A hire company for warehouse equipment sends machines to sites that pack, sort and unload heavy cartons. Two people now lift these by hand, often out of deep crates. It needs a mobile, battery-driven jib with a vacuum gripper: one person walks it to the job, lifts a carton under power and guides it by hand to a pallet or conveyor.

The machine works indoors, on level hard floors, in carton dust. Ceilings differ from site to site, so its working height must be adjustable on delivery. It travels without a load, as a walk-behind truck under ISO 3691-1. A power cut or a wrong button must not drop a carton. Hire staff must be able to repair it with catalogue spares.

It is a mid-priced machine: cost matters, but a day out of service matters more. About 60 a year will be built by a small steel fabricator with a machine shop. It can pay for one cheap mould at most, and has two fitters for assembly.

| Need | Target |
|---|---|
| Load at 2 m reach, gripper included | 70 kg |
| Stability at full reach, any direction | stands with 1.25 times the load |
| Working arc | at least 300° |
| Gripper height under a 3.1 m ceiling | floor to at least 600 mm |
| Gripper height under a 4.5 m ceiling | floor to at least 1.7 m |
| Reach down into a crate | at least 750 mm |
| Lifting speed, full load | at least 7.5 m/min |
| Vacuum grip (EN 13155) | at least twice the load |
| Hand force to guide a full load | at most 50 N |
| Travel speed | at least 3.5 km/h |
| On-board supply | 24 V; 4 h at one carton a minute |
| Base width | at most 1,250 mm |
| Mass | at most 1,100 kg |

# The design

### What 70 kg at 2 m asks for

The load pulls 70 × 9.81 = 687 N, say 690 N. I let the hoist slip at 910 N, the most its motor can put into the arm, and size the arm for a fifth more, 1,090 N. At 2 m that gives 2.2 kN·m. The arm's own weight adds an estimated 0.9 kN·m, so column and slewing ring must take 3.1 kN·m from any side.

### Four choices that set the layout

| Question | Chosen | Rejected, and why |
|---|---|---|
| What lifts? | Chain hoist; vacuum only grips | A lifting vacuum tube: at 0.3 bar it needs 690 / 30,000 = 0.023 m², or 170 mm across, and a blower that drains the battery |
| How does the load move sideways? | Three links that fold | A 2 m rail with a trolley: it always sweeps its full radius and sticks out in travel |
| What stops it tipping? | Steel plates in the base | Outriggers: lighter, but they block the aisle and must be set at each stop |
| Where does the hoist hang? | On a boom above the arm | Under the arm: for the same gripper height, arm and column would have to stand at least 557 mm higher |

### Weight low down, within the aisle width

One sole plate and four ballast plates, each 20 mm thick, weigh about 540 kg. Sideways they give 540 × 0.38 = 205 kg·m, against 70 × 1.6 = 112 kg·m from the load. The rest of the machine helps; the arm's weight and the drive wheel's spring hinder. I estimate at least 1.5 against tipping. A jammed carton pulls until the hoist slips. With the coupling at 0.6 N·m that would be 1,090 / 690 = 1.58 times the load, enough to tip the machine, so it is set to 0.5 N·m: 910 / 690 = 1.32 times.

Two rigid castors stand in front and two swivelling ones behind. A sprung hub drive under the tiller steers. Its spring presses with 21.5 N/mm × 60 mm = 1,290 N, and still 1,075 N in a 10 mm dip. The wheel guard ends 35 mm above the floor, for ISO 3691-1. A gas spring raises the tiller when it is let go, and the brake then closes.

### A mast for different ceilings

A 130 mm square tube slides 1,200 mm inside a 150 mm one, on acetal pads. Two 12 mm pins, one 200 mm below the other, set the height in steps of 200 mm, and either carries the weight alone; five screws take up the play. At full height the rated load tilts the top by about 0.0022 rad (M·L/EI of both tubes), or 4.4 mm at 2 m. The arm would drift on that slope, so a felt washer at each pivot adds a little friction.

### Links that fold back on themselves

Each joint is a knuckle with two pins 80 mm apart. The elbow's pins turn ±102° and ±110°; a single pin would stop near 110° and couldn't fold the arm flat. Each pin has two taper roller bearings, which take the tilting without play.

With the elbow bent square, the load twists the first link: 2.0 kN·m / (2 × 95² × 5) = 22 MPa in the full walls of a 100 × 100 × 5 tube, and more beside its cable hole. The outer links see less and are 60 × 100 × 5.

| Axis | Needs | Has |
|---|---|---|
| Lift | 690 × 0.0229 = 15.8 N·m | 0.5 × 49 × 0.85 = 20.8 N·m at the slip coupling; the motor could give 1.27 × 49 × 0.85 = 53 |
| Lift brake | 15.8 / 49 = 0.32 N·m | 2 N·m, on the load's side of the coupling |
| Travel | about 190 N (2% of 950 kg) | 40 / 0.1 = 400 N; grip 1,290 × 0.4 = 516 N |
| Slew, by hand | 3.1 kN·m tilting | ring rated 8 kN·m |
| Elbow inner pin, by hand; the other three see less | 2.0 kN·m tilting | 30 mm pin at about 160 MPa |

### A grip guarded against mistakes

The stem is a 40 mm tube that also carries the vacuum. The cup's lip seals about 180 mm: at 0.52 bar it holds 1,323 N, twice the 657 N of a 67 kg carton. Below that vacuum, "up" is barred while there is load on the chain.

The hoist hangs on a load pin. The release buttons work only when this pin reads no load (under 60 N), and the valve stays open to the vacuum without current. A slotted arm on the boom keeps the hoist upright but bears no weight, so the pin reads true.

### Materials and processes for sixty a year

| Pieces | Material | Process, and what it asks |
|---|---|---|
| Deck; ballast and sole plates | S235 | Laser; the deck's skirts are folded, with relieved corners |
| Columns, links, boom tubes | S355 tube | Sawn, drilled and welded |
| Fork plates | S355 | Laser with a pilot hole; bored in line after welding |
| Knuckles | 7075-T6 | Milled half from each end |
| Pivot pins | 42CrMo4 | Turned from pre-hardened bar |
| Hoist body, gear case | 6061-T6 | Milled from plate |
| Gears | 16MnCr5 | Hobbed and case-hardened |
| Chain race, stripper, guide | Wear steel 450 HB | Laser, all from one 5 mm plate |
| Chain container, brake cover, clips | PA12 | Printed, with no tooling |
| Head cover | HDPE | Rotational moulding: the one mould |

Bought from catalogues are the hub drive, castors, slewing ring, bearings, motor, brake, chain wheel, pump, batteries, controllers and enclosures.

### Lines from the base to the cup

A 12 mm supply cable and a 10 mm vacuum hose run under the deck and up the column, where coils hold the reserve for the mast. They pass through the slewing ring and the first link, then hang in a loop under each knuckle. A spiral hose follows the stem, with the signal cable coiled inside it.

### Building and servicing it

The base is stacked first: sole plate on its castors, ballast, deck, column. Drive, batteries and pump follow, then mast, ring and links. The hoist is built on the bench and hung on the boom; the boom lifts out of its socket once its lines are undone and one bolt is out. Lines are pulled before the lids close.

### Check against the brief

| Target | Verdict |
|---|---|
| 70 kg at 2 m | Reach met: links 600 + 560 + 680 and two knuckles of 80. The welds' fatigue under the load is still to be worked out |
| 1.25 times the load, any direction | To be tested; estimate 1.5 |
| Arc 300° | Met: 350° |
| 600 mm under 3.1 m | Met: 745 mm, boom top at 2,802 mm |
| 1.7 m under 4.5 m | Met: 1,945 mm, boom top at 4,002 mm |
| 750 mm into a crate | Met: 882 mm from the cup's lip to the hose collar |
| 7.5 m/min | Met by calculation: 8.8 |
| Twice the load | To be tested: 1,323 N by calculation at 0.52 bar, against 2 × 657 = 1,314 N, so a slightly narrower seal would miss it and call for a larger cup |
| 50 N by hand | To be tested |
| No carton dropped by a power cut | Missed: the reservoir holds it only for a time |
| No carton dropped by a wrong button | Missed below about 3 kg: release is barred only from 60 N on the chain, and stem and cup take 3 × 9.81 = 29 N of that. The threshold must come down |
| Catalogue spares | Missed for the hoist's gears, shafts and chain guides, made to drawing. Would the hirer accept a stocked kit? Not answered yet |
| ISO 3691-1 | Not shown: braking, travel stability and controls must be checked |
| Carton dust | To be tested: filters and IP65 boxes are drawn, but the cleaning interval is open |
| 3.5 km/h | Met by calculation: 4.0 |
| 24 V, 4 h | To be tested: pump 7.5 A, hoist 17 A for a quarter of the time, 1 A control, so about 51 of 80 Ah |
| Width 1,250 mm | Met: 1,130 mm with the rear castors turned outward |
| Mass 1,100 kg | Budget 880 kg; the plates as cut may bring it to about 950. To be weighed |
| Mid price | Not costed |

These weak spots remain:
- At the lowest mast setting a carton can't clear the wall of a deep crate; such work needs a higher setting. Under 3.1 m only one more step fits, and 945 − 750 leaves 195 mm for the carton; the buyer must still say whether that will do.
- Changing the height takes a fork truck to hold the arm. With a single pin, pulling it without a truck would let mast and arm fall by up to 1,200 mm. The second pin sits in the column's next hole down, so they sink only by the error between drilled holes; a pin above the column would catch them after 50 mm. It is drawn only once the truck holds the arm: if both pins are pulled without one, mast and arm can still fall. This stays open until the second pin has a lock that only the truck's lift frees.
- Grip limits the drive to nearly level floors.
- The chain container hangs below the top of the head cover and can touch it when the arm is folded right in. Its floor must rise by more than 60 mm, or the arm needs a stop.
- After a power cut the carton stays up on the brake. How long the 5 l reservoir then holds it depends on the carton, and must be tested. Then it drops, so the brief's need is missed. A small standby battery must run the pump while a hand release on the brake, worked from the floor, lets the carton down. Still to be worked out are the battery's size and charging, the release's line to a brake up to 3.8 m high, and what keeps 70 kg from running away while the brake is open.

Three things still hold up the release:
1. The standby supply and the hand release aren't in the model below. Size the supply and try the lowering with 70 kg.
2. Measure the tipping pull, then adjust the slip if 910 N is too near it.
3. Settle the other changes and questions above.

design.py (build123d, millimetres) builds the pieces and their assembly, and ends with product, the parts list, where each made piece names the folder of its shop programs. Its other words: bodies: what moves as one, the first standing still; joins: how the copies of a body hold; joints: a tree, each at 0 in the pose drawn; after: joints that move first; holds_by: the pair that keeps a setting, or hand, or load; loose: taken away before the rest moves; stops: copies that meet at the end of a range; couples: gears, screws, belts and cables; rolls: how it runs on the floor; springs: their two ends; cables: drawn only; order: each copy with the way it comes from, and how far; show: about six seconds of the product at work; along: threaded on before the wire is fixed; carries: the load of its use; yearly: how many are made in a year; spec: the ratings, loads, sizes and flows of such a product; turn: leaves its place by turning; drives: what moves each axis; tools: tool points with their payload; tolerances: datums, sizes and fits that matter, by piece. Part 1 of 5:

FILE: design.py
"""Mobile articulated jib with a 24 V chain hoist and a vacuum stem: 70 kg at 2 m."""

import math
import re
from collections import namedtuple
from functools import cache

from build123d import *


UP, DOWN, EAST, WEST, NORTH, SOUTH = (0, 0, 1), (0, 0, -1), (1, 0, 0), (-1, 0, 0), (0, 1, 0), (0, -1, 0)
ORIGIN = (0, 0, 0)
PITCH = {3: 0.5, 4: 0.7, 5: 0.8, 6: 1, 8: 1.25, 10: 1.5, 12: 1.75, 16: 2}
CLEAR = {3: 3.4, 4: 4.5, 5: 5.5, 6: 6.6, 8: 9, 10: 11, 12: 13.5, 16: 17.5}
INSERT_HOLE, HOUSING_FIT, BUSH_FIT = 5, 0.05, 0.05  # for M4 heat-set inserts; the grip of a taper cup in aluminium; the oversize of a sintered bush
PIN_GRIP = 0.08  # a slotted spring pin is 0.5 over its hole when free
G_HALF, G_EIGHTH = (20.955, 1.814), (9.728, 0.907)  # ISO 228 pipe threads: diameter, pitch

# A set of like holes. kind: plain, ream, tap (through) or blind (tapped, with a longer core hole).
Holes = namedtuple("Holes", "d points way depth kind sink pitch", defaults=("plain", 0, None))
Tube = namedtuple("Tube", "w h wall r")
Gear = namedtuple("Gear", "module teeth shift")
Key = namedtuple("Key", "w length floor roof")  # floor and roof of its ways, from the axis


def polar(r, angle, z=0, centre=(0, 0)):
    return (centre[0] + r * math.cos(math.radians(angle)), centre[1] + r * math.sin(math.radians(angle)), z)


def circle_of(r, count, z=0, start=0, centre=(0, 0)):
    return [polar(r, start + k * 360 / count, z, centre) for k in range(count)]


def four(dx, dy, z=0, centre=(0, 0)):
    return [(centre[0] + i * dx, centre[1] + j * dy, z) for i in (-1, 1) for j in (-1, 1)]


def two(dx, dy, z=0, centre=(0, 0)):
    return [(centre[0] + i * dx, centre[1] + i * dy, z) for i in (-1, 1)]


def level(points, z):
    return [(p[0], p[1], z) for p in points]


def clearance(tapped, z, depth, sunk=False):
    """The through holes of the piece that is screwed onto these tapped ones."""
    return Holes(CLEAR[tapped.d], level(tapped.points, z), DOWN, depth, sink=2.24 * tapped.d * sunk)


def stepped(start, *steps, edge=0.5, inside=False):
    """A turned outline (diameter, z) from steps (diameter, up to z), with each proud edge chamfered."""
    points, z0, into = [], start, 2 * edge * (1 if inside else -1)
    proud = lambda d, k: not 0 <= k < len(steps) or (steps[k][0] - d) * into / edge > 4 * edge
    for k, (d, z1) in enumerate(steps):
        points += [(d + into, z0), (d, z0 + edge)] if proud(d, k - 1) else [(d, z0)]
        points += [(d, z1 - edge), (d + into, z1)] if proud(d, k + 1) else [(d, z1)]
        z0 = z1
    return points


# ---------------------------------------------------------------- axes and pose
LINK_1, LINK_2, LINK_3, KNUCKLE = 600, 560, 680, 80  # pin to pin: 2,000 with both knuckles
SLEW, ELBOW, WRIST = 1.5, (38.5, 15), (-45, -6.5)
LINK_Z, LINK_H = 2182, 100
HEIGHT_STROKE = 1200  # top of the arm 2,300 to 3,500
CUP_Z, TOOL_TURN = 345, -8
LIFT_UP, LIFT_DOWN = 400, CUP_Z + HEIGHT_STROKE  # the cup reaches the floor at full height

# ---------------------------------------------------------------- base
DECK_Z, DECK_T, DECK_BEND, SKIRT = 306, 6, 8, 118
FRONT_Y, REAR_Y, FRONT_HALF, REAR_HALF = -410, 530, 430, 520
SKIRT_OVERRUN, BEND_RELIEF = 7, 6  # the skirts run on to meet in a welded corner
BALLAST_T, BALLAST_COUNT, BALLAST_INSET, SOLE_INSET = 20, 4, 16, 8
SOLE_Z = DECK_Z - DECK_T - (BALLAST_COUNT + 1) * BALLAST_T
# The ballast keeps the rear castors loaded against the drive wheel's spring, with the rated load straight ahead.
CABLE_WAY = [(110, -100), (110, 225), (430, 225), (430, 290), (110, 290), (110, 385)]  # right half of the ballast's window
CASTOR_R, CASTOR_W, CASTOR_GAP, CASTOR_TRAIL = 75, 50, 58, 45
FRONT_CASTORS = [(-378, -340), (378, -340)]  # their plates stay 6 clear of the skirts
REAR_CASTORS = [(-445, 465), (445, 465)]
CASTOR_PLATE, CASTOR_PITCH = (85, 100, 6), (30, 40)
CASTOR_TAPS = Holes(8, [p for c in FRONT_CASTORS for p in four(*CASTOR_PITCH, 0, c)] + [p for c in REAR_CASTORS for p in four(*CASTOR_PITCH[::-1], 0, c)], UP, BALLAST_T, "tap")
FOOT_TAPS = Holes(16, four(215, 187, BALLAST_T), DOWN, BALLAST_T, "tap")
COLUMN_WAY = 70  # cables pass the deck and the foot

BOX_AT, BOX_SIZE, BOX_WALL, LID_H, BOX_POST = (-177.5, 360), (255, 220, 155), 3, 20, 11
LID_LIP, LIP_NOTCH = (100, 2, 5), (36, 72)  # half length, height over the wall, overhang; the finger's notch from and to
RAIL, RAIL_Y, RAIL_LENGTH = 25, 94, 250
RAIL_TAPS = Holes(5, two(80, 0, RAIL), DOWN, 9, "blind")
BOX_FIXING = four(RAIL_TAPS.points[1][0], RAIL_Y)
GLAND, SMALL_GLAND, GLAND_PITCH, GLAND_THREAD, GLAND_NUT = 20, 12, 1.5, 9, 5  # M20 and M12 x 1.5
BOX_FLOOR_GLANDS = [(100, y, 0) for y in (-66, -33, 0)]
BOX_GLANDS = [(p, DOWN) for p in BOX_FLOOR_GLANDS] + [((x, BOX_SIZE[1] / 2, 95), NORTH) for x in (-50, -14, 22)] + [((88, -BOX_SIZE[1] / 2, 95), SOUTH)]
ISOLATOR_AT, GAUGE_AT = (-BOX_SIZE[0] / 2, -30, 75), (-26, -BOX_SIZE[1] / 2, 96)
ISOLATOR_HOLES = Holes(CLEAR[4], [(ISOLATOR_AT[0], ISOLATOR_AT[1] + d, ISOLATOR_AT[2] + d) for d in (-24, 24)], EAST, BOX_WALL)
PANEL_Z, PANEL_T = 7.5, 4  # mounting plates and all on them
BOARD, BOARD_HOLES, BOARD_STAND = (100, 70, 1.6), (45, 30), 10
CONTROLLER_EARS, CONTACTOR_EARS, FUSE_EARS, TERMINAL_EARS, VALVE_EARS = 58, 24, 32, 30, 25
BASE_PANEL, BASE_PANEL_FEET = (-118, 82, -88, 88), [(-110, -80, 0), (-110, 0, 0), (74, -80, 0), (74, 80, 0)]
BASE_LAYOUT = dict(controller=(-50, 48), board=(-50, -42), contactor=(48, 52), fuse=(38, -62), terminals=(42, -8))
FUSE_WAYS = [12.5 * (k - 1.5) for k in range(4)]  # charger, pump, control, arm

BATTERY, BATTERY_X, BATTERY_Y, BATTERY_PITCH = (168, 259, 209), 171, 372, 176  # two 12 V 80 Ah blocks
TERMINALS, POLE, LUG_T, LUG_ANGLES = (58, -82), 16, 1.5, ((180, 120), (60, 90))
TRAY_X, TRAY_W, TRAY_H, TRAY_T, HOOD_T, SHEET_BEND = (-45, 354), 280, 245, 2, 1.5, 2
HOOD_SIDE = 222  # the gap under its sides airs the batteries
TRAY_SLOT = (-20, 307.5, 26, 62)
LEAD_Y, DECK_GROMMET = (290, 325), 16
STRAP, FRAME_T, FRAME_PLAY = (40, 130, 3), 5, 0.5
ROD_TAPS = Holes(6, two(0, 50, DECK_T, (BATTERY_X, BATTERY_Y)), DOWN, DECK_T, "tap")
MAIN_FUSE, FUSE_TAPS = (76, 30, 22), Holes(4, two(0, 26, STRAP[2], (BATTERY_X, BATTERY_Y)), DOWN, STRAP[2], "tap")  # its holder sits on the strap
TRAY_TAPS = Holes(5, [(TRAY_SLOT[0], y, DECK_T) for y in (255, 485)], DOWN, DECK_T, "tap")
TANK_AT, TANK_D, TANK_LENGTH = (390, -128, 402), 150, 335
TANK_TAPS = Holes(5, [(TANK_AT[0] - 92, TANK_AT[1] + y, DECK_T) for y in (90, 250)], DOWN, DECK_T, "tap")
FILTER_LENGTH = 60
HOSE_WAY = (TANK_AT[0], TANK_AT[1] + TANK_LENGTH + 40)
PUMP_AT, PUMP_FOOT, TANK_FOOT = (420, 305), 7, 5
PUMP_TAPS = Holes(5, four(55, 65, DECK_T, (PUMP_AT[0], PUMP_AT[1] + 105)), DOWN, DECK_T, "tap")

# ---------------------------------------------------------------- drive wheel and tiller
STEER_AT, DRIVE_R, DRIVE_W, DRIVE_TOP = (360, 700), 100, 70, 215  # off the centre line, under the tiller's head
STEER_RANGE, SUSPENSION, TILLER_RANGE = 90, 10, 75
BACK_PLATE, BACK_Z = (150, 95, 10), 242
BACK_X, BACK_RISE = [STEER_AT[0] + i * 58 for i in (-1, 1)], 32
BACK_TAPS = Holes(6, [(x, REAR_Y, BACK_Z + BACK_RISE - DECK_Z + DECK_T) for x in BACK_X], SOUTH, DECK_T, "tap")
BACK_HOLES = Holes(CLEAR[8], [(x, REAR_Y, BACK_Z - BACK_RISE - DECK_Z + DECK_T) for x in BACK_X], SOUTH, DECK_T)
SOLE_TAPS = Holes(8, [(x, REAR_Y - SOLE_INSET, BACK_Z - BACK_RISE - SOLE_Z) for x in BACK_X], SOUTH, 14, "blind")  # the wheel's moment pulls on these, 3.4 kN each
HOUSING_W, HOUSING_Z, HOUSING_H, SPRING_SEAT = 60, 264, 174, 366  # the housing's nose reaches down inside the spring
STEER_BUSH, BUSH_FLANGE, BUSH_SEAT = (35, 39, 24), (47, 2), 28  # bore, outside, length; diameter, thickness; depth
HOUSING, HOUSING_BORE = stepped(0, (49, SPRING_SEAT - HOUSING_Z), (70, HOUSING_H)), stepped(0, (STEER_BUSH[1], BUSH_SEAT), (STEER_BUSH[1] - 0.5, HOUSING_H - BUSH_SEAT), (STEER_BUSH[1], HOUSING_H), inside=True)
CHEEK_T = 8
CHEEK_ROOT = REAR_Y + BACK_PLATE[2] - STEER_AT[1]
WHEEL_PLATE, WHEEL_PLATE_T = 100, 12
DRIVE_TAPS = Holes(8, four(38, 38, DRIVE_TOP), DOWN, 11, "tap")
GUARD, GUARD_T, GUARD_FLOOR = (200, 112, 160), 3, 35  # width, reach behind the axle, length of top and sides; ISO 3691-1 allows 35 under it
GUARD_WAYS = [(0, 0, 72), (72, 55, 18)]  # x, y, diameter: for the thrust bearing and the motor's cable
THRUST_Z, THRUST = DRIVE_TOP + WHEEL_PLATE_T, (40, 68, 19)  # bearing 51208
SPRING_Z = THRUST_Z + THRUST[2]
WHEEL_SPRING = dict(wire=8, outer=68, active_coils=9, free_length=180, fitted_length=SPRING_SEAT - SPRING_Z)  # 21.5 N/mm: 1,290 N on the flat, 1,075 in a dip of 10
YOKE_Z, HUB_W, HUB_H, HUB_REACH, HUB_BORE = HOUSING_Z + HOUSING_H + BUSH_FLANGE[1] + SUSPENSION, 50, 45, 45, 30
HORN_Y, HORN_Z = -HUB_W / 2 - CHEEK_T, YOKE_Z + 32  # at full lock the yoke lies flat against a cheek's horn
DRIVE_CHEEK = [(CHEEK_ROOT, 202), (CHEEK_ROOT + 20, 202), (-85, 285), (-30, SPRING_SEAT + 3), (5, SPRING_SEAT + 3), (5, 434), (HORN_Y, 434), (HORN_Y, HORN_Z), (HORN_Y - 30, HORN_Z), (CHEEK_ROOT, 283)]
STEER_SHAFT = stepped(DRIVE_TOP + 5, (HUB_BORE - 0.2, THRUST_Z), (THRUST[0] - 0.05, HOUSING_Z - BUSH_FLANGE[1] - SUSPENSION), (STEER_BUSH[0] - 0.07, YOKE_Z), (HUB_BORE - 0.06, YOKE_Z + HUB_H))
YOKE_BOLT, YOKE_BOLT_WAY = (0, YOKE_Z + 22), 24
HINGE_AT, HINGE_D, TILLER_STOP_D = (80, 480), 12, 10
TILLER, TILLER_TAIL, TILLER_LENGTH, TILLER_BUSH = Tube(40, 30, 3, 5), 20, 585, 16
TILLER_STOPS = [(HINGE_AT[0] - (TILLER.h + TILLER_STOP_D) / 2, HINGE_AT[1] + 45), polar(45, 90 - TILLER_RANGE, 0, polar((TILLER.h + TILLER_STOP_D) / 2, -TILLER_RANGE, 0, HINGE_AT))[:2]]
YOKE_CHEEK = [(-20, YOKE_Z + 4), (145, YOKE_Z - 4), (145, 486), (74, 543), (44, 543), (-20, YOKE_Z + HUB_H - 4)]
GAS_FOOT, GAS_TOP, GAS_X = (108, 461), (0, 250), 46
SPRING_BOSS_H = HUB_W / 2 + CHEEK_T - TILLER.w / 2
SPRING_BOSS, SPRING_BOSS_TAP = stepped(0, (16, SPRING_BOSS_H)), Holes(8, [(0, 0, SPRING_BOSS_H)], DOWN, SPRING_BOSS_H, "tap")
TILLER_SWITCH = Holes(12, [polar(32, 90 - TILLER_RANGE / 2, CHEEK_T, HINGE_AT)], DOWN, CHEEK_T, "tap", pitch=1)  # it sees the tiller's side from 12 to 63 degrees
SWITCH_GAP, SWITCH_LENGTH = 1.5, 45
YOKE_HOLES = [Holes(HINGE_D, [(*HINGE_AT, CHEEK_T)], DOWN, CHEEK_T, "ream"), Holes(TILLER_STOP_D, level(TILLER_STOPS, CHEEK_T), DOWN, CHEEK_T, "ream"), Holes(8, [(*GAS_FOOT, CHEEK_T)], DOWN, CHEEK_T, "tap"), TILLER_SWITCH]
HEAD_BOLT_Z, TILLER_CABLE_Z, TILLER_GROMMET = TILLER_LENGTH - TILLER_TAIL - 25, (120, 165), 18
TILLER_HOLES = [
    Holes(TILLER_BUSH, [(TILLER.w / 2, 0, 0)], WEST, TILLER.w, "ream"),
    Holes(CLEAR[6], [(TILLER.w / 2, 6, HEAD_BOLT_Z)], WEST, TILLER.w),
    Holes(TILLER_GROMMET, [(0, -TILLER.h / 2, z) for z in TILLER_CABLE_Z], NORTH, TILLER.wall + 1),
]
HINGE_PIN = stepped(-4, (18, 0), (HINGE_D - 0.05, HUB_W + 2 * CHEEK_T + 4))
HINGE_GROOVE = (9, HUB_W + 2 * CHEEK_T + 0.2, 1.15)  # for a DIN 6799 clip: diameter, from, width
HANDLE_TILT, HANDLE_HALF, HANDLE_D, DRIVER_STOP = 58, 140, 30, (0, 105, 24)

# ---------------------------------------------------------------- column
FOOT_T, FOOT_HALF, FOOT_BULGE = 20, (242, 222), 266
COLUMN, COLUMN_Z, COLUMN_TOP = Tube(150, 150, 5, 10), DECK_Z + FOOT_T, 2040
MAST, FLANGE_Z = Tube(130, 130, 6, 12), 2080
GUSSET, GUSSET_T, GUSSET_EYE = (145, 295), 10, (62, 98, 30)
GUSSET_ROOT = (COLUMN.w / 2 - COLUMN.r) * math.sqrt(2) + COLUMN.r
HEIGHT_STEP = 200  # at every step the mast's holes lie midway between the clamp screws
CLAMP_Z = [1996 - HEIGHT_STEP * k for k in range(3)]
PIN_Z, PIN_D = [z - HEIGHT_STEP / 2 for z in CLAMP_Z], 12
PIN_LENGTH = 155  # from the head to the balls, which lock behind the widest coated tube
FACE, LOCK_Z = COLUMN.w / 2, CLAMP_Z[2]
PAD, PAD_PITCH, PAD_Z, PAD_SINK = (100, 36, 4.8), 40, 2022, 1  # guide pads, faced to suit each pair of tubes
FOOT_PAD_Z = CLAMP_Z[2] - 6 - HEIGHT_STROKE - PAD[1] / 2  # at full height it meets the lowest clamp screw
SIDES = [SOUTH, EAST, NORTH, WEST]
on_side = lambda way, out, across, z: (way[0] * out - way[1] * across, way[1] * out + way[0] * across, z)
inward = lambda way: tuple(-v for v in way)
# The clamp screws only take up play: 5 kN at most, on threads in the tube's wall that bear 35.
CLAMP_TAPS = [Holes(12, [(0, -FACE, z) for z in CLAMP_Z[:2]], NORTH, COLUMN.wall, "tap"), Holes(12, [(-FACE, 0, z) for z in CLAMP_Z], EAST, COLUMN.wall, "tap")]
TOP_PAD_HOLES = [Holes(CLEAR[4], [on_side(way, FACE, a, PAD_Z) for a in (-PAD_PITCH, PAD_PITCH)], inward(way), COLUMN.wall, sink=8.96 + 2 * PAD_SINK) for way in SIDES]
FOOT_PAD_TAPS = [Holes(4, [on_side(way, MAST.w / 2, a, FOOT_PAD_Z) for a in (-PAD_PITCH, PAD_PITCH)], inward(way), MAST.wall, "tap") for way in SIDES]
PAD_SEATS = Holes(INSERT_HOLE, two(PAD_PITCH, 0, PAD[2]), DOWN, PAD[2])
PAD_HOLES = PAD_SEATS._replace(d=CLEAR[4], sink=TOP_PAD_HOLES[0].sink)
LEVER_Z, LEVER_STOPS, LOCK_PLATE = LOCK_Z + 4, (26, 11.5), (162, 42, 8)
LEVER_TAP = Holes(6, [(0, 0, LOCK_PLATE[2])], DOWN, LOCK_PLATE[2], "tap")
LEVER_STOP_TAPS = Holes(8, [(i * LEVER_STOPS[0], LEVER_STOPS[1], LOCK_PLATE[2]) for i in (-1, 1)], DOWN, LOCK_PLATE[2], "tap")
LEVER_RELIEFS = Holes(CLEAR[8], [(x, -FACE, LEVER_Z + y) for x, y, _ in LEVER_TAP.points + LEVER_STOP_TAPS.points], NORTH, COLUMN.wall)  # for the screws' ends
CHARGER, CHARGER_AT = (210, 108, 62), (45, 815)
CHARGER_TAPS = Holes(5, [(x, FACE, z) for x, z, _ in four(40, 62, 0, (0, CHARGER_AT[1]))], SOUTH, COLUMN.wall, "tap")
COLUMN_HOLES = [*CLAMP_TAPS, *TOP_PAD_HOLES, LEVER_RELIEFS, CHARGER_TAPS] + [Holes(PIN_D + 0.2, [(-FACE * i, 0, z) for z in PIN_Z], (i, 0, 0), COLUMN.wall) for i in (-1, 1)]
MAST_HOLES = FOOT_PAD_TAPS + [Holes(PIN_D + 1, [(-MAST.w / 2 * i, 0, PIN_Z[0] - HEIGHT_STEP * k) for k in range(HEIGHT_STROKE // HEIGHT_STEP + 2)], (i, 0, 0), MAST.wall) for i in (-1, 1)]
HOLDER, HOLDER_LENGTH, HOLDER_Y, HOLDER_Z = Tube(35, 35, 4, 5), 62, -42, (1320, 670)  # they take the stem for travel
HOLDER_HOLE = Holes(CLEAR[5], [(HOLDER_LENGTH - 16, HOLDER.w / 2, 0)], SOUTH, HOLDER.w)
CLIP_H, CLIP_W, CLIP_BEVEL = 24, 64, (8, 4)
CLIP_ROOT, CLIP_SEAT, CLIP_TIP = HOLDER_LENGTH + 20, HOLDER_LENGTH + 60, HOLDER_LENGTH + 82  # the stowed cup clears column and gussets
CLIP_THROAT, CLIP_ARM = 37, 6  # each jaw springs 1.5 on its arm: 36 N pull the stem out
CLIP_SCREWS = Holes(CLEAR[4], two(0, 26, CLIP_H / 2, (CLIP_TIP - 20, 0)), DOWN, CLIP_H)
GATE_SPAN, GATE_H, GATE_T, GATE_STUD = 54, 12, 3, 5  # a drop latch shuts the upper clip for travel
GATE_SEATS = Holes(INSERT_HOLE, [(CLIP_TIP, i * GATE_SPAN / 2, 0) for i in (1, -1)], WEST, 8)
GATE_SWING = 360 - math.degrees(math.asin((GATE_H + GATE_STUD) / 2 / GATE_SPAN))  # thrown over, it hangs open
CRANK_GAP, CRANK_FELT, CRANK_SHOULDER = 1, (32, 8.5, 1.5), 12
CRANK, CRANK_BORE = stepped(0, (34, 16)), stepped(0, (8.1, CRANK_SHOULDER - CRANK_GAP - 0.05), (14, 16), edge=0.3, inside=True)
LEVER_AXIS, CRANK_THROW, OVER_CENTRE = 7, 12, 10
CRANK_HOLES = [Holes(8, [(-17, 0, LEVER_AXIS)], EAST, 8.5, "blind"), Holes(4, [polar(CRANK_THROW, -90 - OVER_CENTRE, 16)], DOWN, 7, "blind")]
LOCK_LINK, LOCK_LINK_T = 72, 3
SPARE_TURNS = 4  # of the lock's wire: they pay out the height's whole stroke

# ---------------------------------------------------------------- slewing head
FLANGE_W, FLANGE_T, FLANGE_R, NOSE, HEAD_WAY = 168, 22, 25, (32, 160), 60
RING_Z = FLANGE_Z + FLANGE_T
RING = dict(bore=110, split=170, outside=230, inner_h=38, outer_z=17, outer_h=25)
RING_PILOT = (RING["bore"] - 0.05, 3)  # pilot and seat are milled after welding
RING_TAPS = Holes(8, circle_of(68, 12, FLANGE_T, 15), DOWN, 14, "blind")  # they end 4 short of the mast's weld
FLANGE_CLAMPS = Holes(CLEAR[6], circle_of(42, 4, FLANGE_T + RING_PILOT[1], 45), DOWN, FLANGE_T + RING_PILOT[1])  # for the fixture's screws
RING_BOLTS = circle_of(104, 8, 0, 22.5)
DISC_D, DISC_BORE, DISC_T, INDEX_R, INDEX_COUNT = 310, 176, 4, 124, 24
INDEX_SLOT = (11.5, 8.5)  # radial slots: the disc may run 1.75 out of true
STOP_R, STOP_D, BUFFER_D, BUFFER_H, PLUNGER_STROKE = 145, 10, 15, 11, 8
SLEW_HALF = 180 - 2 * math.degrees(math.asin((STOP_D + BUFFER_D) / 4 / STOP_R))
NOSE_HOLES = [Holes(16, [(0, -INDEX_R, FLANGE_T)], DOWN, FLANGE_T, "tap", pitch=1.5), Holes(STOP_D, [(0, -STOP_R, FLANGE_T)], DOWN, FLANGE_T, "ream")]
HEAD_Z, HEAD_T = RING_Z + RING["outer_z"] + RING["outer_h"], 26
SLEW_STOP = stepped(RING_Z + 2 - HEAD_Z - HEAD_T, (STOP_D, 0))  # it hangs from the cover's floor through the disc, which takes its 2.8 kN
SLEW_STOP_TAP = Holes(6, [ORIGIN], DOWN, 11, "blind")
HEAD_PLATE, HEAD_BORE = stepped(-3, (RING["split"] + 0.9, 0), (RING["outside"], HEAD_T), edge=0.8), stepped(-3, (HEAD_WAY, HEAD_T), edge=1, inside=True)
LINK_TAPS = Holes(12, [(x, y, HEAD_T) for x in (-38, 0, 38) for y in (-66, 66)], DOWN, HEAD_T + 3, "tap")
FLOOR_TAPS = Holes(5, circle_of(100, 4, HEAD_T), DOWN, 10, "blind")
HEAD_HOLES = [clearance(Holes(8, RING_BOLTS, DOWN, 0), HEAD_T, HEAD_T + 3, sunk=True), LINK_TAPS, FLOOR_TAPS]
FLOOR_D, FLOOR_T = 378, 3
COVER_Z, COVER_WALL, COVER_OPENING = HEAD_Z + HEAD_T + FLOOR_T, 4, 160
COVER_SIDE, COVER_TOP, COVER_EDGE = [(192, 0), (208, 62), (193, 122)], 122, (7, 22)  # the flank (r, z), its height, its edge radii
COVER_HOOD, COVER_NOTCH = (128, 213, 119, 8), (104, 112)  # width, reach, height, edge; width, height
COVER_PILOTS = Holes(INSERT_HOLE, [polar(173, a * i) for a in (22, 90, 158) for i in (-1, 1)], UP, COVER_WALL)
LINK_FOOT = (170, 160, LINK_Z - HEAD_Z - HEAD_T)

# ---------------------------------------------------------------- links and double pivots
TUBE_1, TUBE_2, TUBE_1_TAIL = Tube(100, LINK_H, 5, 10), Tube(60, LINK_H, 5, 8), 70
LOBE_R, WAIST, WAIST_R, KNUCKLE_GAP = 32.5, 22, 15, 1
PAD_FACE, STOP_PAD_T, CAP_T, END_PLATE_T = LOBE_R + 1, 3, 4, 15
TAIL_CAP_T = 5  # it keeps the first link's root square under torsion
STOP_PAD, WIDE_PAD = (56, 80), (TUBE_1.w, 80)
LINK_END = PAD_FACE + STOP_PAD_T
FORK_T, FORK_LENGTH = 20, 125
PIVOT_D, PIVOT_HEAD, TAPER, SEAT_DEPTH, KNUCKLE_BORE = 30, 38, (55, 17), 22, 46  # bearings 32006
CONE_Z, CUP_SEAT = KNUCKLE_GAP + SEAT_DEPTH - TAPER[1], TAPER[0] - HOUSING_FIT
PIVOT_CAP_D, PIVOT_CAP_T, CAP_SEAT, PIVOT_SHIM = 44, 8, 46, (20, 28, 1)  # the shim is picked to give the bearings their preload
PIVOT_PIN = stepped(PIVOT_CAP_T - FORK_T + PIVOT_SHIM[2], (PIVOT_D - 0.03, LINK_H - CONE_Z), (PIVOT_HEAD - 0.04, LINK_H + FORK_T), edge=1)
PIVOT_TAP = Holes(10, [(0, 0, PIVOT_PIN[0][1])], UP, 24, "blind")
PIVOT_SPACER, SPACER_BORE = stepped(0, (PIVOT_HEAD - 0.04, CONE_Z), edge=0.3), stepped(0, (PIVOT_D + 0.1, CONE_Z), edge=0.3, inside=True)
PIVOT_CAP, PIVOT_CAP_BORE = stepped(0, (PIVOT_CAP_D, PIVOT_CAP_T)), [(22.4, 0), (CLEAR[10], 5.7), (CLEAR[10], PIVOT_CAP_T)]
FELT = (63, PIVOT_HEAD + 0.4, 1.5)  # squeezed into the knuckle's gap
PAD_REACH = math.hypot(PAD_FACE, STOP_PAD[0] / 2)
PIVOT_RANGE = 180 - math.degrees(math.asin(WAIST / PAD_REACH) + math.atan2(STOP_PAD[0] / 2, PAD_FACE))  # the pad meets the waist
WIDE_REACH = math.hypot(PAD_FACE, WIDE_PAD[0] / 2)
FIRST_RANGE = 180 - math.degrees(math.atan2(WIDE_PAD[0] / 2, PAD_FACE) + math.acos((WIDE_REACH**2 + KNUCKLE**2 - LOBE_R**2) / (2 * WIDE_REACH * KNUCKLE)))  # it meets the far lobe
CABLE_EXIT, CABLE_EXIT_D = 460, 40
side_taps = lambda d, xs, tube, i: Holes(d, [(x, i * tube.w / 2, LINK_H / 2) for x in xs], (0, -i, 0), tube.wall, "tap")
BOSS_D = 18  # a sleeve and a boss, welded through the links and dressed flush, carry the buffers
ROD_SEATS, BUFFER_SEATS = [[side_taps(BOSS_D + 0.2, [x], tube, i)._replace(kind="plain") for i in (-1, 1)] for x, tube in ((260, TUBE_1), (LINK_2 - 88, TUBE_2))]
BUFFER_SLEEVE, BUFFER_BOSS = [stepped(0, (BOSS_D, tube.w), edge=1.5) for tube in (TUBE_1, TUBE_2)]
SLEEVE_WAY = Holes(8.5, [ORIGIN], UP, TUBE_1.w)
BUFFER_BOSS_TAPS = [Holes(8, [(0, 0, TUBE_2.w)], DOWN, 12, "blind"), Holes(8, [ORIGIN], UP, 12, "blind")]
PLATE_TAPS = side_taps(4, [115, 168], TUBE_2, -1)
CLAMP_SEATS = Holes(5, [(x, 0, 0) for x in (175, 385)], UP, TUBE_2.wall, "tap")
VENT = Holes(5, [(LINK_END + 115, 0, 0)], UP, TUBE_2.wall)
BUFFER_ROD_LENGTH = 88
BUFFER_SPACER = 25  # behind the wrist's buffer on the hoist box's side: the box stops 21 short of the second link
BUFFER_ROD, BUFFER_STUD = stepped(0, (14, BUFFER_ROD_LENGTH)), 130  # one stud through the link holds both rods
BUFFER_ROD_TAPS = [Holes(8, [(0, 0, BUFFER_ROD_LENGTH)], DOWN, 13, "blind"), Holes(8, [ORIGIN], UP, 18, "blind")]
SOCKET_X, SOCKET_W, SOCKET_BORE, CHANGER_Z = 245, 60, 36, 30  # the quick changer
SOCKET_HOLES = [Holes(PIN_D + 0.2, [(0, -SOCKET_W / 2, CHANGER_Z)], NORTH, SOCKET_W / 2), Holes(PIN_D, [(0, SOCKET_W / 2, CHANGER_Z)], SOUTH, SOCKET_W / 2, "tap")]
ELBOW_LOOP = [(19, -490, 2069), (42, -535, 2004), (79, -585, 1981), (126, -650, 2014), (165, -715, 2107)]
WRIST_LOOP = [(435, -940, 2111), (463, -1040, 2030), (485, -1140, 2005), (502, -1250, 2034)]
ELBOW_APART, WRIST_APART = (6, 4, 0), (5, 2, -5)  # cable and hose hang this far to each side of these loops

# ---------------------------------------------------------------- boom
POST, POST_FOOT = Tube(60, 60, 4, 8), (70, 15)
SPIGOT_D, SPIGOT_BLEND = SOCKET_BORE - 0.08, 3  # spigot and foot are one piece: 63 MPa at the blend with each rated lift
SPIGOT = stepped(2, (SPIGOT_D, LINK_H + POST_FOOT[1]), edge=1)
HOIST_Z, LUG_Z, LUG_TOP, LUG_GAP = 418, 120, 139, 3  # chain wheel above the link's underside; lug above the chain wheel, and clear of the beam
BEAM_Z, BEAM_END = HOIST_Z + LUG_TOP + LUG_GAP + POST.h / 2, LINK_3 + 45
WEB_T, HANGER_T = 6, 6
WEB = [(SOCKET_X - 15, LINK_H + 30), (498, LINK_H + 30), (498, BEAM_Z + 15), (SOCKET_X - 15, BEAM_Z + 15)]
HOIST_CHEEK = [(-24, -17), (24, -17), *[(x, LUG_TOP + LUG_GAP - LUG_Z + 45) for x in (34, -34)]]
KEEPER_TAP = Holes(5, [(0, 26, HANGER_T)], DOWN, HANGER_T, "tap")  # the load pin's flag is screwed here
LOAD_PIN = stepped(-95, (16, 0), (26, 28))
UPPER_BOX, UPPER_BOX_AT = (280, 300, 85), (368, 213)
UPPER_FIXING = [(x, y, 0) for y in (-60, 135) for x in (-82, 112)]  # beside the post, so that the screws' ends are free
WEB_TAPS = Holes(5, [(UPPER_BOX_AT[0] + x, UPPER_BOX_AT[1] + y, WEB_T) for x, y, _ in UPPER_FIXING], DOWN, WEB_T, "tap")
on_end = lambda y, z=44: ((UPPER_BOX[0] / 2, y, z), EAST)
UPPER_GLANDS = [((x, -UPPER_BOX[1] / 2, 40), SOUTH) for x in (-87, -38)] + [on_end(-55)] + [((x, UPPER_BOX[1] / 2, 44), NORTH) for x in (16, 52, 88)]
SOUNDER, SUCTION_FILTER, METER = on_end(-100, 32), on_end(8), on_end(82)
WIRE_GLAND, PIN_GLAND, VALVE_VENT = on_end(45), ((-60, UPPER_BOX[1] / 2, 44), NORTH), on_end(118)
SUCTION_FILTER_LENGTH = 58
UPPER_PANEL, UPPER_PANEL_FEET = (-115, 115, -125, 122), four(106, 113)
UPPER_LAYOUT = dict(controller=(-20, 75), board=(-40, -8), grip=(35, -85), terminals=(-72, -82), valve=(72, 8))

# ---------------------------------------------------------------- hoist: z runs along its shafts, -y is up
# The 4 x 12 load chain, 13.7 wide, on six pockets: 144 a turn. Flat links lie at r 19.85; standing links reach in to r 16.1 and out to r 30.
POCKETS, CHAIN_R, POCKET_FLOOR, SHEAVE_ROOT, SHEAVE_D = 6, 22.9, 19.85, 31, 50
PINION, WHEEL, BACKLASH = Gear(1, 14, 0.3), Gear(1, 98, -0.3), 0.06
CENTRES, MOTOR_ANGLE = (PINION.teeth + WHEEL.teeth) * PINION.module / 2, -34.5 * 360 / WHEEL.teeth  # a gap of the lay wheel faces the motor
LAY_AT = (-CENTRES, 0)
MOTOR_AT = polar(CENTRES, MOTOR_ANGLE, 0, LAY_AT)[:2]
BODY_HALF, CASE_H, CASE_DEPTH = 29.5, 62, 42
GASKET_SHEET, GASKET_T, FLOAT = 0.6, 0.5, 0.3  # the gasket free and squeezed; the end play of each shaft
CASE_Z = BODY_HALF + GASKET_T
CASE_OUTLINE, CASE_R = [(-136, 66), (-136, -98), (30, -98), (66, -62), (66, 66)], 12
LUG_W, CHAMBER, SHEAVE_ROOM, GEAR_ROOM, PINION_ROOM, COUPLING_ROOM = 44, 80, 62, 53, 36, 40
MAIN_BEARING, SMALL_BEARING, SEAT_FIT = (17, 35, 10), (10, 26, 8), 0.01  # sealed 6003 and 6000: pressed on k5 journals, sliding in H7 seats
JOURNAL, MAIN_SEAT, SMALL_SEAT = SMALL_BEARING[0] + SEAT_FIT, MAIN_BEARING[1], SMALL_BEARING[1]
INPUT_SEAL, OUTPUT_SEAL, SEAL_PLAY = (10, 22, 7), (25, 32, 4), 0.5  # lip seals keep the grease from brake, coupling and chain
SHEAVE_HALF = 14
CASE_TAPS = Holes(5, level([(-126, -88), (-126, 56), (56, 56), (55, -55), (-2, -87)], BODY_HALF), DOWN, 16, "blind")
DOWELS = [(-128, -10), (30, 57)]
DOWEL_SLOT, SLOT_BAND = (7, 5.06), 0.02  # the first dowel locates the gear case; the second only clocks it, in a slot that points at the first
DOWEL_ANGLE = math.degrees(math.atan2(DOWELS[1][1] - DOWELS[0][1], DOWELS[1][0] - DOWELS[0][0]))
MOTOR_FLANGE, MOTOR_PILOT = 80, 50
MOTOR_TAPS = Holes(5, circle_of(45, 4, -BODY_HALF, 45, MOTOR_AT), UP, 12, "blind")  # bolt circle 90
CAP_D, CAP_Z = 98, -BODY_HALF - 5
CAP_TAPS = Holes(4, circle_of(44.5, 3, -BODY_HALF, 60), UP, 10, "blind")
LIMIT_TAPS = Holes(4, circle_of(32.5, 3, CAP_Z), UP, 9, "blind")
HANGER_TAPS = Holes(6, [(66, 35, z) for z in (-15, 15)], WEST, 12, "blind")
COUPLER_TAP = Holes(6, [(-CHAIN_R - 28, 66, -11)], SOUTH, 10, "blind")
CHAIN_WAY, SLACK_SLOPE = Holes(20, [(-CHAIN_R, 66, 0)], SOUTH, 56), 15  # the slack chain slides out aslant, over the container's mouth
slack_x = lambda y: CHAIN_R / math.cos(math.radians(SLACK_SLOPE)) + y * math.tan(math.radians(SLACK_SLOPE))
SLACK_WAY = Holes(CHAIN_WAY.d, [(slack_x(69), 69, 0)], polar(1, -90 - SLACK_SLOPE), 68)
# The chain touches only steel: a race over the wheel, a stripper in its groove and a guide under the body, all cut from one wear plate.
WEAR_T, WEAR_R, WEAR_SCREWS = 5, CHAMBER / 2 - 0.1, 35.5
RACE_R, RACE_MIDDLE, RACE_HALF = 30.7, -90 - SLACK_SLOPE / 2, 90 + SLACK_SLOPE / 2
RACE_TAPS = Holes(4, [polar(WEAR_SCREWS, RACE_MIDDLE + a, WEAR_T / 2) for a in (-80, 0, 80)], UP, 9, "blind")
STRIPPER_FLANK = [(12, 4), (15, 20), (15, CHAMBER / 2)]
STRIPPER_TAPS = RACE_TAPS._replace(points=[polar(WEAR_SCREWS, 90 + a, WEAR_T / 2) for a in (-11, 11)])
GUIDE, GUIDE_CROSS = (-40, 58, 20, WEAR_T), (16, 5.5)  # x from, x to, half width, thickness; the cross that keeps the links untwisted
GUIDE_TAPS = Holes(5, [(9, 66, z) for z in (-12, 12)], SOUTH, 9, "blind")
BRAKE_TAPS = Holes(4, circle_of(33, 3, CASE_H, 0, MOTOR_AT), DOWN, 7, "blind")
BRAKE_COVER, BRAKE_EARS = (88, 44, 2.5), [polar(51, a, 0) for a in (0, 110)]
BRAKE_COVER_TAPS = Holes(4, [(MOTOR_AT[0] + x, MOTOR_AT[1] + y, CASE_H) for x, y, _ in BRAKE_EARS], DOWN, 7, "blind")
FILL_TAP = Holes(10, [(20, -25, CASE_H)], DOWN, CASE_H - CASE_DEPTH, "tap")
ANVIL_TAP = Holes(10, [(*LAY_AT, -BODY_HALF)], UP, 13, "blind")  # its core hole runs through: an 8 anvil pin backs the layshaft under the press, then a plug shuts it
# An arm of the boom's web keeps the hoist upright. Its slot stands plumb, so the load pin alone carries all weight
TORQUE_AT, TORQUE_ARM, TORQUE_SLOT, TORQUE_RELIEF = (-124, 24), 28, (16, 8.5), (48, 4)  # the arm's width; diameter and depth of its room in the body
TORQUE_TAP = Holes(6, [(*TORQUE_AT, TORQUE_RELIEF[1] - BODY_HALF)], UP, 12, "blind")
OUTER_SEAT = CASE_Z + CASE_DEPTH + 0.5  # where the gear case's bearings begin
BEARING_CAP = stepped(CAP_Z, (CAP_D, -BODY_HALF), (CHAMBER - 0.04, -SHEAVE_HALF))
BEARING_CAP_BORE = stepped(CAP_Z, (29, -SHEAVE_HALF - MAIN_BEARING[2] - FLOAT), (MAIN_SEAT, -SHEAVE_HALF), inside=True)
STAGE_2, STAGE_1 = (33, 49), (58, 68)  # the faces of the two wheels
OUTPUT_SHAFT = stepped(-SHEAVE_HALF - MAIN_BEARING[2] - 4, (22, -SHEAVE_HALF - MAIN_BEARING[2]), (MAIN_BEARING[0] + SEAT_FIT, STAGE_2[1] - 0.5))
OUTPUT_TAP, SWITCH_TAP = Holes(6, [(0, 0, STAGE_2[1] - 0.5)], DOWN, 11, "blind"), Holes(6, [(0, 0, OUTPUT_SHAFT[0][1])], UP, 10, "blind")
KEY, KEYS = Key(5, 16, MAIN_BEARING[0] / 2 - 3, MAIN_BEARING[0] / 2 + 2.3), (0, 38.5)  # DIN 6885 keys 5 x 5 x 16, and their middles
LAY_SEAT, LAY_KEY, LAY_KEY_Z = 12, Key(4, 14, 3.5, 7.8), 60  # the lay wheel is pressed on over a DIN 6885 key 4 x 4 x 14
tip = lambda gear: gear.module * (gear.teeth + 2 + 2 * gear.shift)
HUB_Z = SHEAVE_HALF + MAIN_BEARING[2]
OUTPUT_BLANK = [(OUTPUT_SEAL[0] - 2, HUB_Z), (OUTPUT_SEAL[0], HUB_Z + 1), *stepped(HUB_Z, (OUTPUT_SEAL[0], STAGE_2[0]), (tip(WHEEL), STAGE_2[1]), edge=0.3)[2:]]
OUTPUT_BORE = stepped(HUB_Z, (MAIN_BEARING[0] + 0.04, STAGE_2[1]), inside=True)
LAY_TEETH, INPUT_TEETH = (STAGE_2[0] - 1, STAGE_2[1] + 1), (STAGE_1[0] - 1, STAGE_1[1] + 1)
LAY_BLANK, LAY_BORE = stepped(LAY_TEETH[1], (24, STAGE_1[0]), (tip(WHEEL), STAGE_1[1]), edge=0.3), stepped(LAY_TEETH[1], (LAY_SEAT, STAGE_1[1]), inside=True)
LAYSHAFT = stepped(BODY_HALF - SMALL_BEARING[2], (JOURNAL, BODY_HALF), (12, LAY_TEETH[0]), (tip(PINION), LAY_TEETH[1]), (LAY_SEAT + 0.03, OUTER_SEAT), (JOURNAL, OUTER_SEAT + SMALL_BEARING[2]), edge=0.3)
INPUT_SHAFT = stepped(-2, (JOURNAL, BODY_HALF), (12, INPUT_TEETH[0]), (tip(PINION), INPUT_TEETH[1]), (12, OUTER_SEAT), (JOURNAL, 110), edge=0.3)
INPUT_FLATS = [(4, -2, 11), (4, 94, 110)]  # height over the axis, from, to
COUPLING = stepped(-25, (36, INPUT_FLATS[0][2]))  # it slips in a dry room between motor and brake
BUCKET_TOP, BUCKET_FLOOR, BUCKET_WALL = (20, 136, 48, -76), (44, 124, 40, -365), 2.5  # x from, x to, half width, z; in the boom's directions
BUCKET_EARS, BUCKET_BOLTS, BUCKET_RIB = (74, 122, -20), [(86, -35), (110, -35)], (26, 1.5, 20)  # the rib's width, height and start over the floor
BUCKET_HANGER = (50, 56, 2)  # height, length of its legs, thickness

# ---------------------------------------------------------------- tool: z from the cup's lip
CUP_D, CUP_RING, CUP_H, CUP_BOSS = 205, 160, 18, 32
CUP_TAPS = Holes(4, circle_of(45, 4, CUP_H, 45), DOWN, 10, "tap")
CONE_TOP, CUP_PLATE, STEM_D, STEM_WALL, STEM_Z = 57, (110, 3), 40, 4, (42, 890)
CUP_HOUSING = [(134, CUP_H), (135, CUP_H + 1), (112, CONE_TOP), (47, CONE_TOP), (47, CONE_TOP + CUP_PLATE[1])]
CUP_HOUSING_BORE = stepped(CUP_H, (STEM_D + 0.6, CONE_TOP + CUP_PLATE[1]), inside=True)
# Every thread of the tool is set with locking sealant, which keeps the vacuum and bears the turning of a carton.
STEM_THREAD, STEM_MOUTH, PLUG, PLUG_SEAT = (34, 2, 30), (35, 9.5), 23, 6  # M34 x 2 and the O-ring's seat
PIPE_RELIEF = (18.2, CUP_BOSS - 3.5, 3.5)  # thread relief: diameter, from, width
RING_GROOVE = (31.8, 1.5, 2.7)  # diameter, from the shoulder, width
STEM_FOOT = stepped(CUP_H, (G_HALF[0], CUP_BOSS), (STEM_D, STEM_Z[0]), (STEM_MOUTH[0] - 0.1, STEM_Z[0] + PLUG_SEAT), (STEM_THREAD[0], STEM_Z[0] + PLUG))
STEM_FOOT_BORE = 12
HEAD_TOP, PORT_Z, PORT_FACE, AIR_BORE = 962, 928, 17.5, (27, 938)
STEM_HEAD = stepped(STEM_Z[1] - PLUG, (STEM_THREAD[0], STEM_Z[1] - PLUG_SEAT), (STEM_MOUTH[0] - 0.1, STEM_Z[1]), (STEM_D, STEM_Z[1] + 7), (38, HEAD_TOP))
SWIVEL_TAP = Holes(10, [(0, 0, HEAD_TOP)], DOWN, 14, "blind")
STEM_HEAD_HOLES = [Holes(14, [(19, 0, PORT_Z)], WEST, 19 - PORT_FACE), Holes(G_EIGHTH[0], [(PORT_FACE, 0, PORT_Z)], WEST, 6, "tap", pitch=G_EIGHTH[1])]
WIRE_TAP, SENSOR_TAP = [Holes(5, [polar(13.5, a, HEAD_TOP)], DOWN, 8, "blind") for a in (180, 90)]
WIRE_WAY = Holes(4, WIRE_TAP.points + SENSOR_TAP.points, DOWN, HEAD_TOP - AIR_BORE[1] + 8)
BUTTON_Z, SLEEVE_D, SLEEVE_H = (236, 675), 43, 42
BUTTON_TAPS = Holes(16, [(0, -STEM_D / 2, z) for z in BUTTON_Z], NORTH, 8, "tap", pitch=1)
SLEEVE, SLEEVE_BORE = stepped(-SLEEVE_H / 2, (SLEEVE_D, SLEEVE_H / 2), edge=0.3), stepped(-SLEEVE_H / 2, (STEM_D + 0.1, SLEEVE_H / 2), edge=0.3, inside=True)
SLEEVE_HOLE = Holes(16.5, [(0, -SLEEVE_D / 2, 0)], NORTH, 8)
COLLAR = [(20.1, 882), (23, 882), (23, 893), (38, 920), (38, 963), (35.5, 963), (35.5, 920.5), (22, 897), (20.1, 897)]  # (r, z)

COLLAR_LUG, COLLAR_SLIT = (29.5, 890, 6, 6.5), (1.5, 919)  # x, z, radius, half width; width, up to z
COIL_R, COIL_TUBE, COIL_TURNS, COIL_PITCH = 28, 10, 65.5, 12
COIL_TOP = LINK_Z + HOIST_Z - 66 - 22
SPIRAL_R, SPIRAL_PITCH, SPIRAL_TURNS = 18, 24, 27  # the black cable inside the hose's coil
SWIVEL_H, SENSOR_H = 62, 22
PENDANT_AT, PENDANT_WAY, PENDANT_FACE, PENDANT = (-44, -1280, 652), (46, 110, 136), (45, -75, 48), (66, 54, 190)
PENDANT_CLAMP, PENDANT_SEAM = (52, 32, 10), 4
PENDANT_SCREWS = Holes(4, two(19, 0, -PENDANT_CLAMP[2]), UP, 12)


# ---------------------------------------------------------------- frames
def at(point, way=UP, across=None):
    return Plane(origin=point, z_dir=way, x_dir=across).location


def spot(frame, point=ORIGIN):
    return [round(v, 3) for v in (frame * Pos(*point)).position]


def heading(frame, way):
    return [round(v, 5) for v in ((frame * Pos(*way)).position - frame.position).normalized()]


WORLD = Location()
DECK = Pos(0, 0, DECK_Z - DECK_T)
SOLE = Pos(0, 0, SOLE_Z)
BOX = Pos(*BOX_AT, DECK_Z + RAIL)
STEER = Pos(*STEER_AT, 0)
TILLER_HINGE = STEER * Pos(0, *HINGE_AT)
HANDLE = Plane((0, 0, TILLER_LENGTH - TILLER_TAIL - 8), x_dir=EAST, z_dir=(0, -math.cos(math.radians(HANDLE_TILT)), math.sin(math.radians(HANDLE_TILT))))  # on the tiller
GUARD_WALL = STEER * at((0, GUARD[1], THRUST_Z + GUARD_T), SOUTH, EAST)  # y runs up to the guard's top
FLANGE = Pos(0, 0, FLANGE_Z)
LOCK = at((0, -FACE, LEVER_Z), SOUTH, EAST)
LEVER = LOCK * Pos(0, 0, LOCK_PLATE[2] + CRANK_GAP)
CRANK_PIN = LEVER * Pos(*CRANK_HOLES[1].points[0])
HOLDERS = [Pos(-FACE, HOLDER_Y, z) * Rot(0, 0, 180) for z in HOLDER_Z]
GATE = HOLDERS[0] * at((CLIP_TIP + 0.3, GATE_SPAN / 2, 0), EAST, NORTH)
TURRET = Rot(0, 0, SLEW - 90)
ARM_1 = TURRET * Pos(0, 0, LINK_Z)
KNUCKLE_1 = ARM_1 * Pos(LINK_1, 0) * Rot(0, 0, ELBOW[0])
ARM_2 = KNUCKLE_1 * Pos(KNUCKLE, 0) * Rot(0, 0, ELBOW[1])
KNUCKLE_2 = ARM_2 * Pos(LINK_2, 0) * Rot(0, 0, WRIST[0])
ARM_3 = KNUCKLE_2 * Pos(KNUCKLE, 0) * Rot(0, 0, WRIST[1])
PIVOTS = [ARM_1 * Pos(LINK_1, 0) * Rot(0, 0, 180), ARM_2, ARM_2 * Pos(LINK_2, 0) * Rot(0, 0, 180), ARM_3]  # x runs into each pin's link
WEB_FRAME = ARM_3 * at((0, -POST.w / 2, 0), SOUTH, EAST)
UPPER = WEB_FRAME * Pos(*UPPER_BOX_AT, WEB_T)
UNDER_HOIST = ARM_3 * Pos(LINK_3 + CHAIN_R, 0, HOIST_Z)
HOIST = UNDER_HOIST * at(ORIGIN, NORTH, EAST)
SUSPENSION_PIN = HOIST * at((-CHAIN_R, -LUG_Z, -POST.w / 2 - HANGER_T), DOWN, EAST)
CASE = HOIST * Pos(0, 0, CASE_Z)
OUTPUT = HOIST * Rot(0, 0, 180 / WHEEL.teeth)
LAY = HOIST * Pos(*LAY_AT)
MOTOR = HOIST * Pos(*MOTOR_AT)
INPUT = MOTOR * Rot(0, 0, MOTOR_ANGLE + 180)
PLUMB = ARM_3 * Pos(LINK_3, 0, CUP_Z - LINK_Z)  # on the chain's line, in the boom's directions
TOOL = Pos(PLUMB.position) * Rot(0, 0, TOOL_TURN)
HAND = at(PENDANT_AT, PENDANT_WAY, Vector(PENDANT_FACE).cross(Vector(PENDANT_WAY)))


# ---------------------------------------------------------------- features
def pins(d, points, way, length, mode=Mode.ADD):
    with Locations(*[at(p, way) for p in points]):
        Cylinder(d / 2, length, align=(Align.CENTER, Align.CENTER, Align.MIN), mode=mode)


def bores(d, points, way, depth):
    pins(d, points, way, depth, Mode.SUBTRACT)


def block(x0, x1, y0, y1, z0, z1, r=0, mode=Mode.ADD):
    with BuildSketch(Plane.XY.offset(z0)) as plan:
        with Locations(((x0 + x1) / 2, (y0 + y1) / 2)):
            RectangleRounded(x1 - x0, y1 - y0, r) if r else Rectangle(x1 - x0, y1 - y0)
    extrude(plan.sketch, z1 - z0, mode=mode)


def slab(length, width, z0, z1, r=0, mode=Mode.ADD):
    block(-length / 2, length / 2, -width / 2, width / 2, z0, z1, r, mode)


def outline(points, r=0, plane=Plane.XY):
    turn = sum(a[0] * b[1] - b[0] * a[1] for a, b in zip(points, [*points[1:], points[0]]))
    with BuildSketch(plane) as sketch:
        Polygon(*(points if turn > 0 else points[::-1]), align=None)
        if r:
            fillet(sketch.vertices(), r)
    return sketch.sketch


def spin(points, mode=Mode.ADD):
    """Revolves a half section (r, z) about z."""
    revolve(outline(points, plane=Plane.XZ), Axis.Z, mode=mode)


def turned(outside, bore=None):
    bore = bore or [(0, outside[0][1]), (0, outside[-1][1])]
    spin([(d / 2, z) for d, z in outside + bore[::-1]])


def core(holes):
    """Diameter and depth of the drilled hole under a thread."""
    pitch = holes.pitch or PITCH[holes.d]
    return round((holes.d - pitch) * 10 + 0.01) / 10, holes.depth + 2 * pitch * (holes.kind == "blind")


def drill(*sets):
    for holes in sets:
        bores(holes.d, holes.points, holes.way, holes.depth)
        if holes.kind == "blind":
            bores(core(holes)[0], holes.points, holes.way, core(holes)[1])
        if holes.sink:
            with Locations(*[at(p, holes.way) for p in holes.points]):
                Cone(holes.sink / 2, holes.d / 2, (holes.sink - holes.d) / 2, align=(Align.CENTER, Align.CENTER, Align.MIN), mode=Mode.SUBTRACT)


def tube_section(tube, plane):
    with BuildSketch(plane) as section:
        RectangleRounded(tube.w, tube.h, tube.r)
        RectangleRounded(tube.w - 2 * tube.wall, tube.h - 2 * tube.wall, tube.r - tube.wall, mode=Mode.SUBTRACT)
    return section.sketch


def fold(a, b, t, r, height, way=1, overrun=0):
    """A flange on the edge a to b (anticlockwise) of a sheet that lies on z = 0; way -1 folds it down."""
    run = Vector(*b) - Vector(*a)
    along = run.normalized()
    plane = Plane(Vector(*a, t + r if way > 0 else -r), x_dir=along.cross(Vector(UP)), z_dir=along * -way)
    leg = height - r - t
    with BuildSketch(plane) as bend:
        Circle(r + t)
        Circle(r, mode=Mode.SUBTRACT)
        Rectangle(r + t, r + t, align=(Align.MIN, Align.MAX), mode=Mode.INTERSECT)
        with Locations((r, 0)):
            Rectangle(t, leg, align=Align.MIN)
    extrude(bend.sketch, run.length, dir=along)
    if overrun:
        ends = outline([(r, BEND_RELIEF), (r + t, BEND_RELIEF), (r + t, leg), (r, leg)], plane=plane.offset(overrun * way))
        extrude(ends, run.length + 2 * overrun, dir=along)


def teeth(gear, z):
    """Involute spur gear, 20 degrees, with a tooth on +x."""
    m, alpha = gear.module, math.radians(20)
    pitch = m * gear.teeth / 2
    base, root, top = pitch * math.cos(alpha), pitch - m * (1.25 - gear.shift), tip(gear) / 2
    involute = lambda r: math.tan(a := math.acos(min(base / r, 1))) - a
    thick = m * (math.pi / 2 + 2 * gear.shift * math.tan(alpha)) - BACKLASH
    half = lambda r: math.degrees(thick / 2 / pitch + involute(pitch) - involute(r))
    low, step = root + 0.3 * m, 360 / gear.teeth
    foot = half(low) + math.degrees(0.22 * m / root)
    edges = []
    for k in range(gear.teeth):
        on = lambda r, a: polar(r, k * step + a, z)
        flank = lambda i: [on(r, i * half(r)) for r in (low, (low + top) / 2, top)]
        edges += [Edge.make_line(on(root, -foot), flank(-1)[0]), Edge.make_three_point_arc(*flank(-1)), Edge.make_line(flank(-1)[2], flank(1)[2])]
        edges += [Edge.make_three_point_arc(*flank(1)[::-1]), Edge.make_line(flank(1)[0], on(root, foot)), Edge.make_line(on(root, foot), on(root, step - foot))]
    return Face(Wire(edges))


def cut_teeth(gear, z0, z1):
    gaps = Face(Wire.make_circle(tip(gear) / 2 + 1, Plane.XY.offset(z0)), [teeth(gear, z0).outer_wire()])
    extrude(gaps, z1 - z0, dir=UP, mode=Mode.SUBTRACT)


def flat(height, z0, z1):
    block(height, height + 5, -10, 10, z0, z1, mode=Mode.SUBTRACT)


def keyway(key, z0, z1):
    block(0, key.roof, -key.w / 2, key.w / 2, z0, z1, mode=Mode.SUBTRACT)


# ---------------------------------------------------------------- base
def deck_corners(inset):
    splay = (REAR_HALF - FRONT_HALF) / (REAR_Y - FRONT_Y)
    half = lambda y: FRONT_HALF + splay * (y - FRONT_Y) - inset * math.hypot(1, splay)
    front, rear = FRONT_Y + inset, REAR_Y - inset
    return [(-half(front), front), (half(front), front), (half(rear), rear), (-half(rear), rear)]


def sides_of(corners):
    return list(zip(corners, [*corners[1:], corners[0]]))


def eased(a, b, by):
    """An edge that stops short of both corners, which relieves the bends there."""
    step = (Vector(*b) - Vector(*a)).normalized() * by
    return (a[0] + step.X, a[1] + step.Y), (b[0] - step.X, b[1] - step.Y)
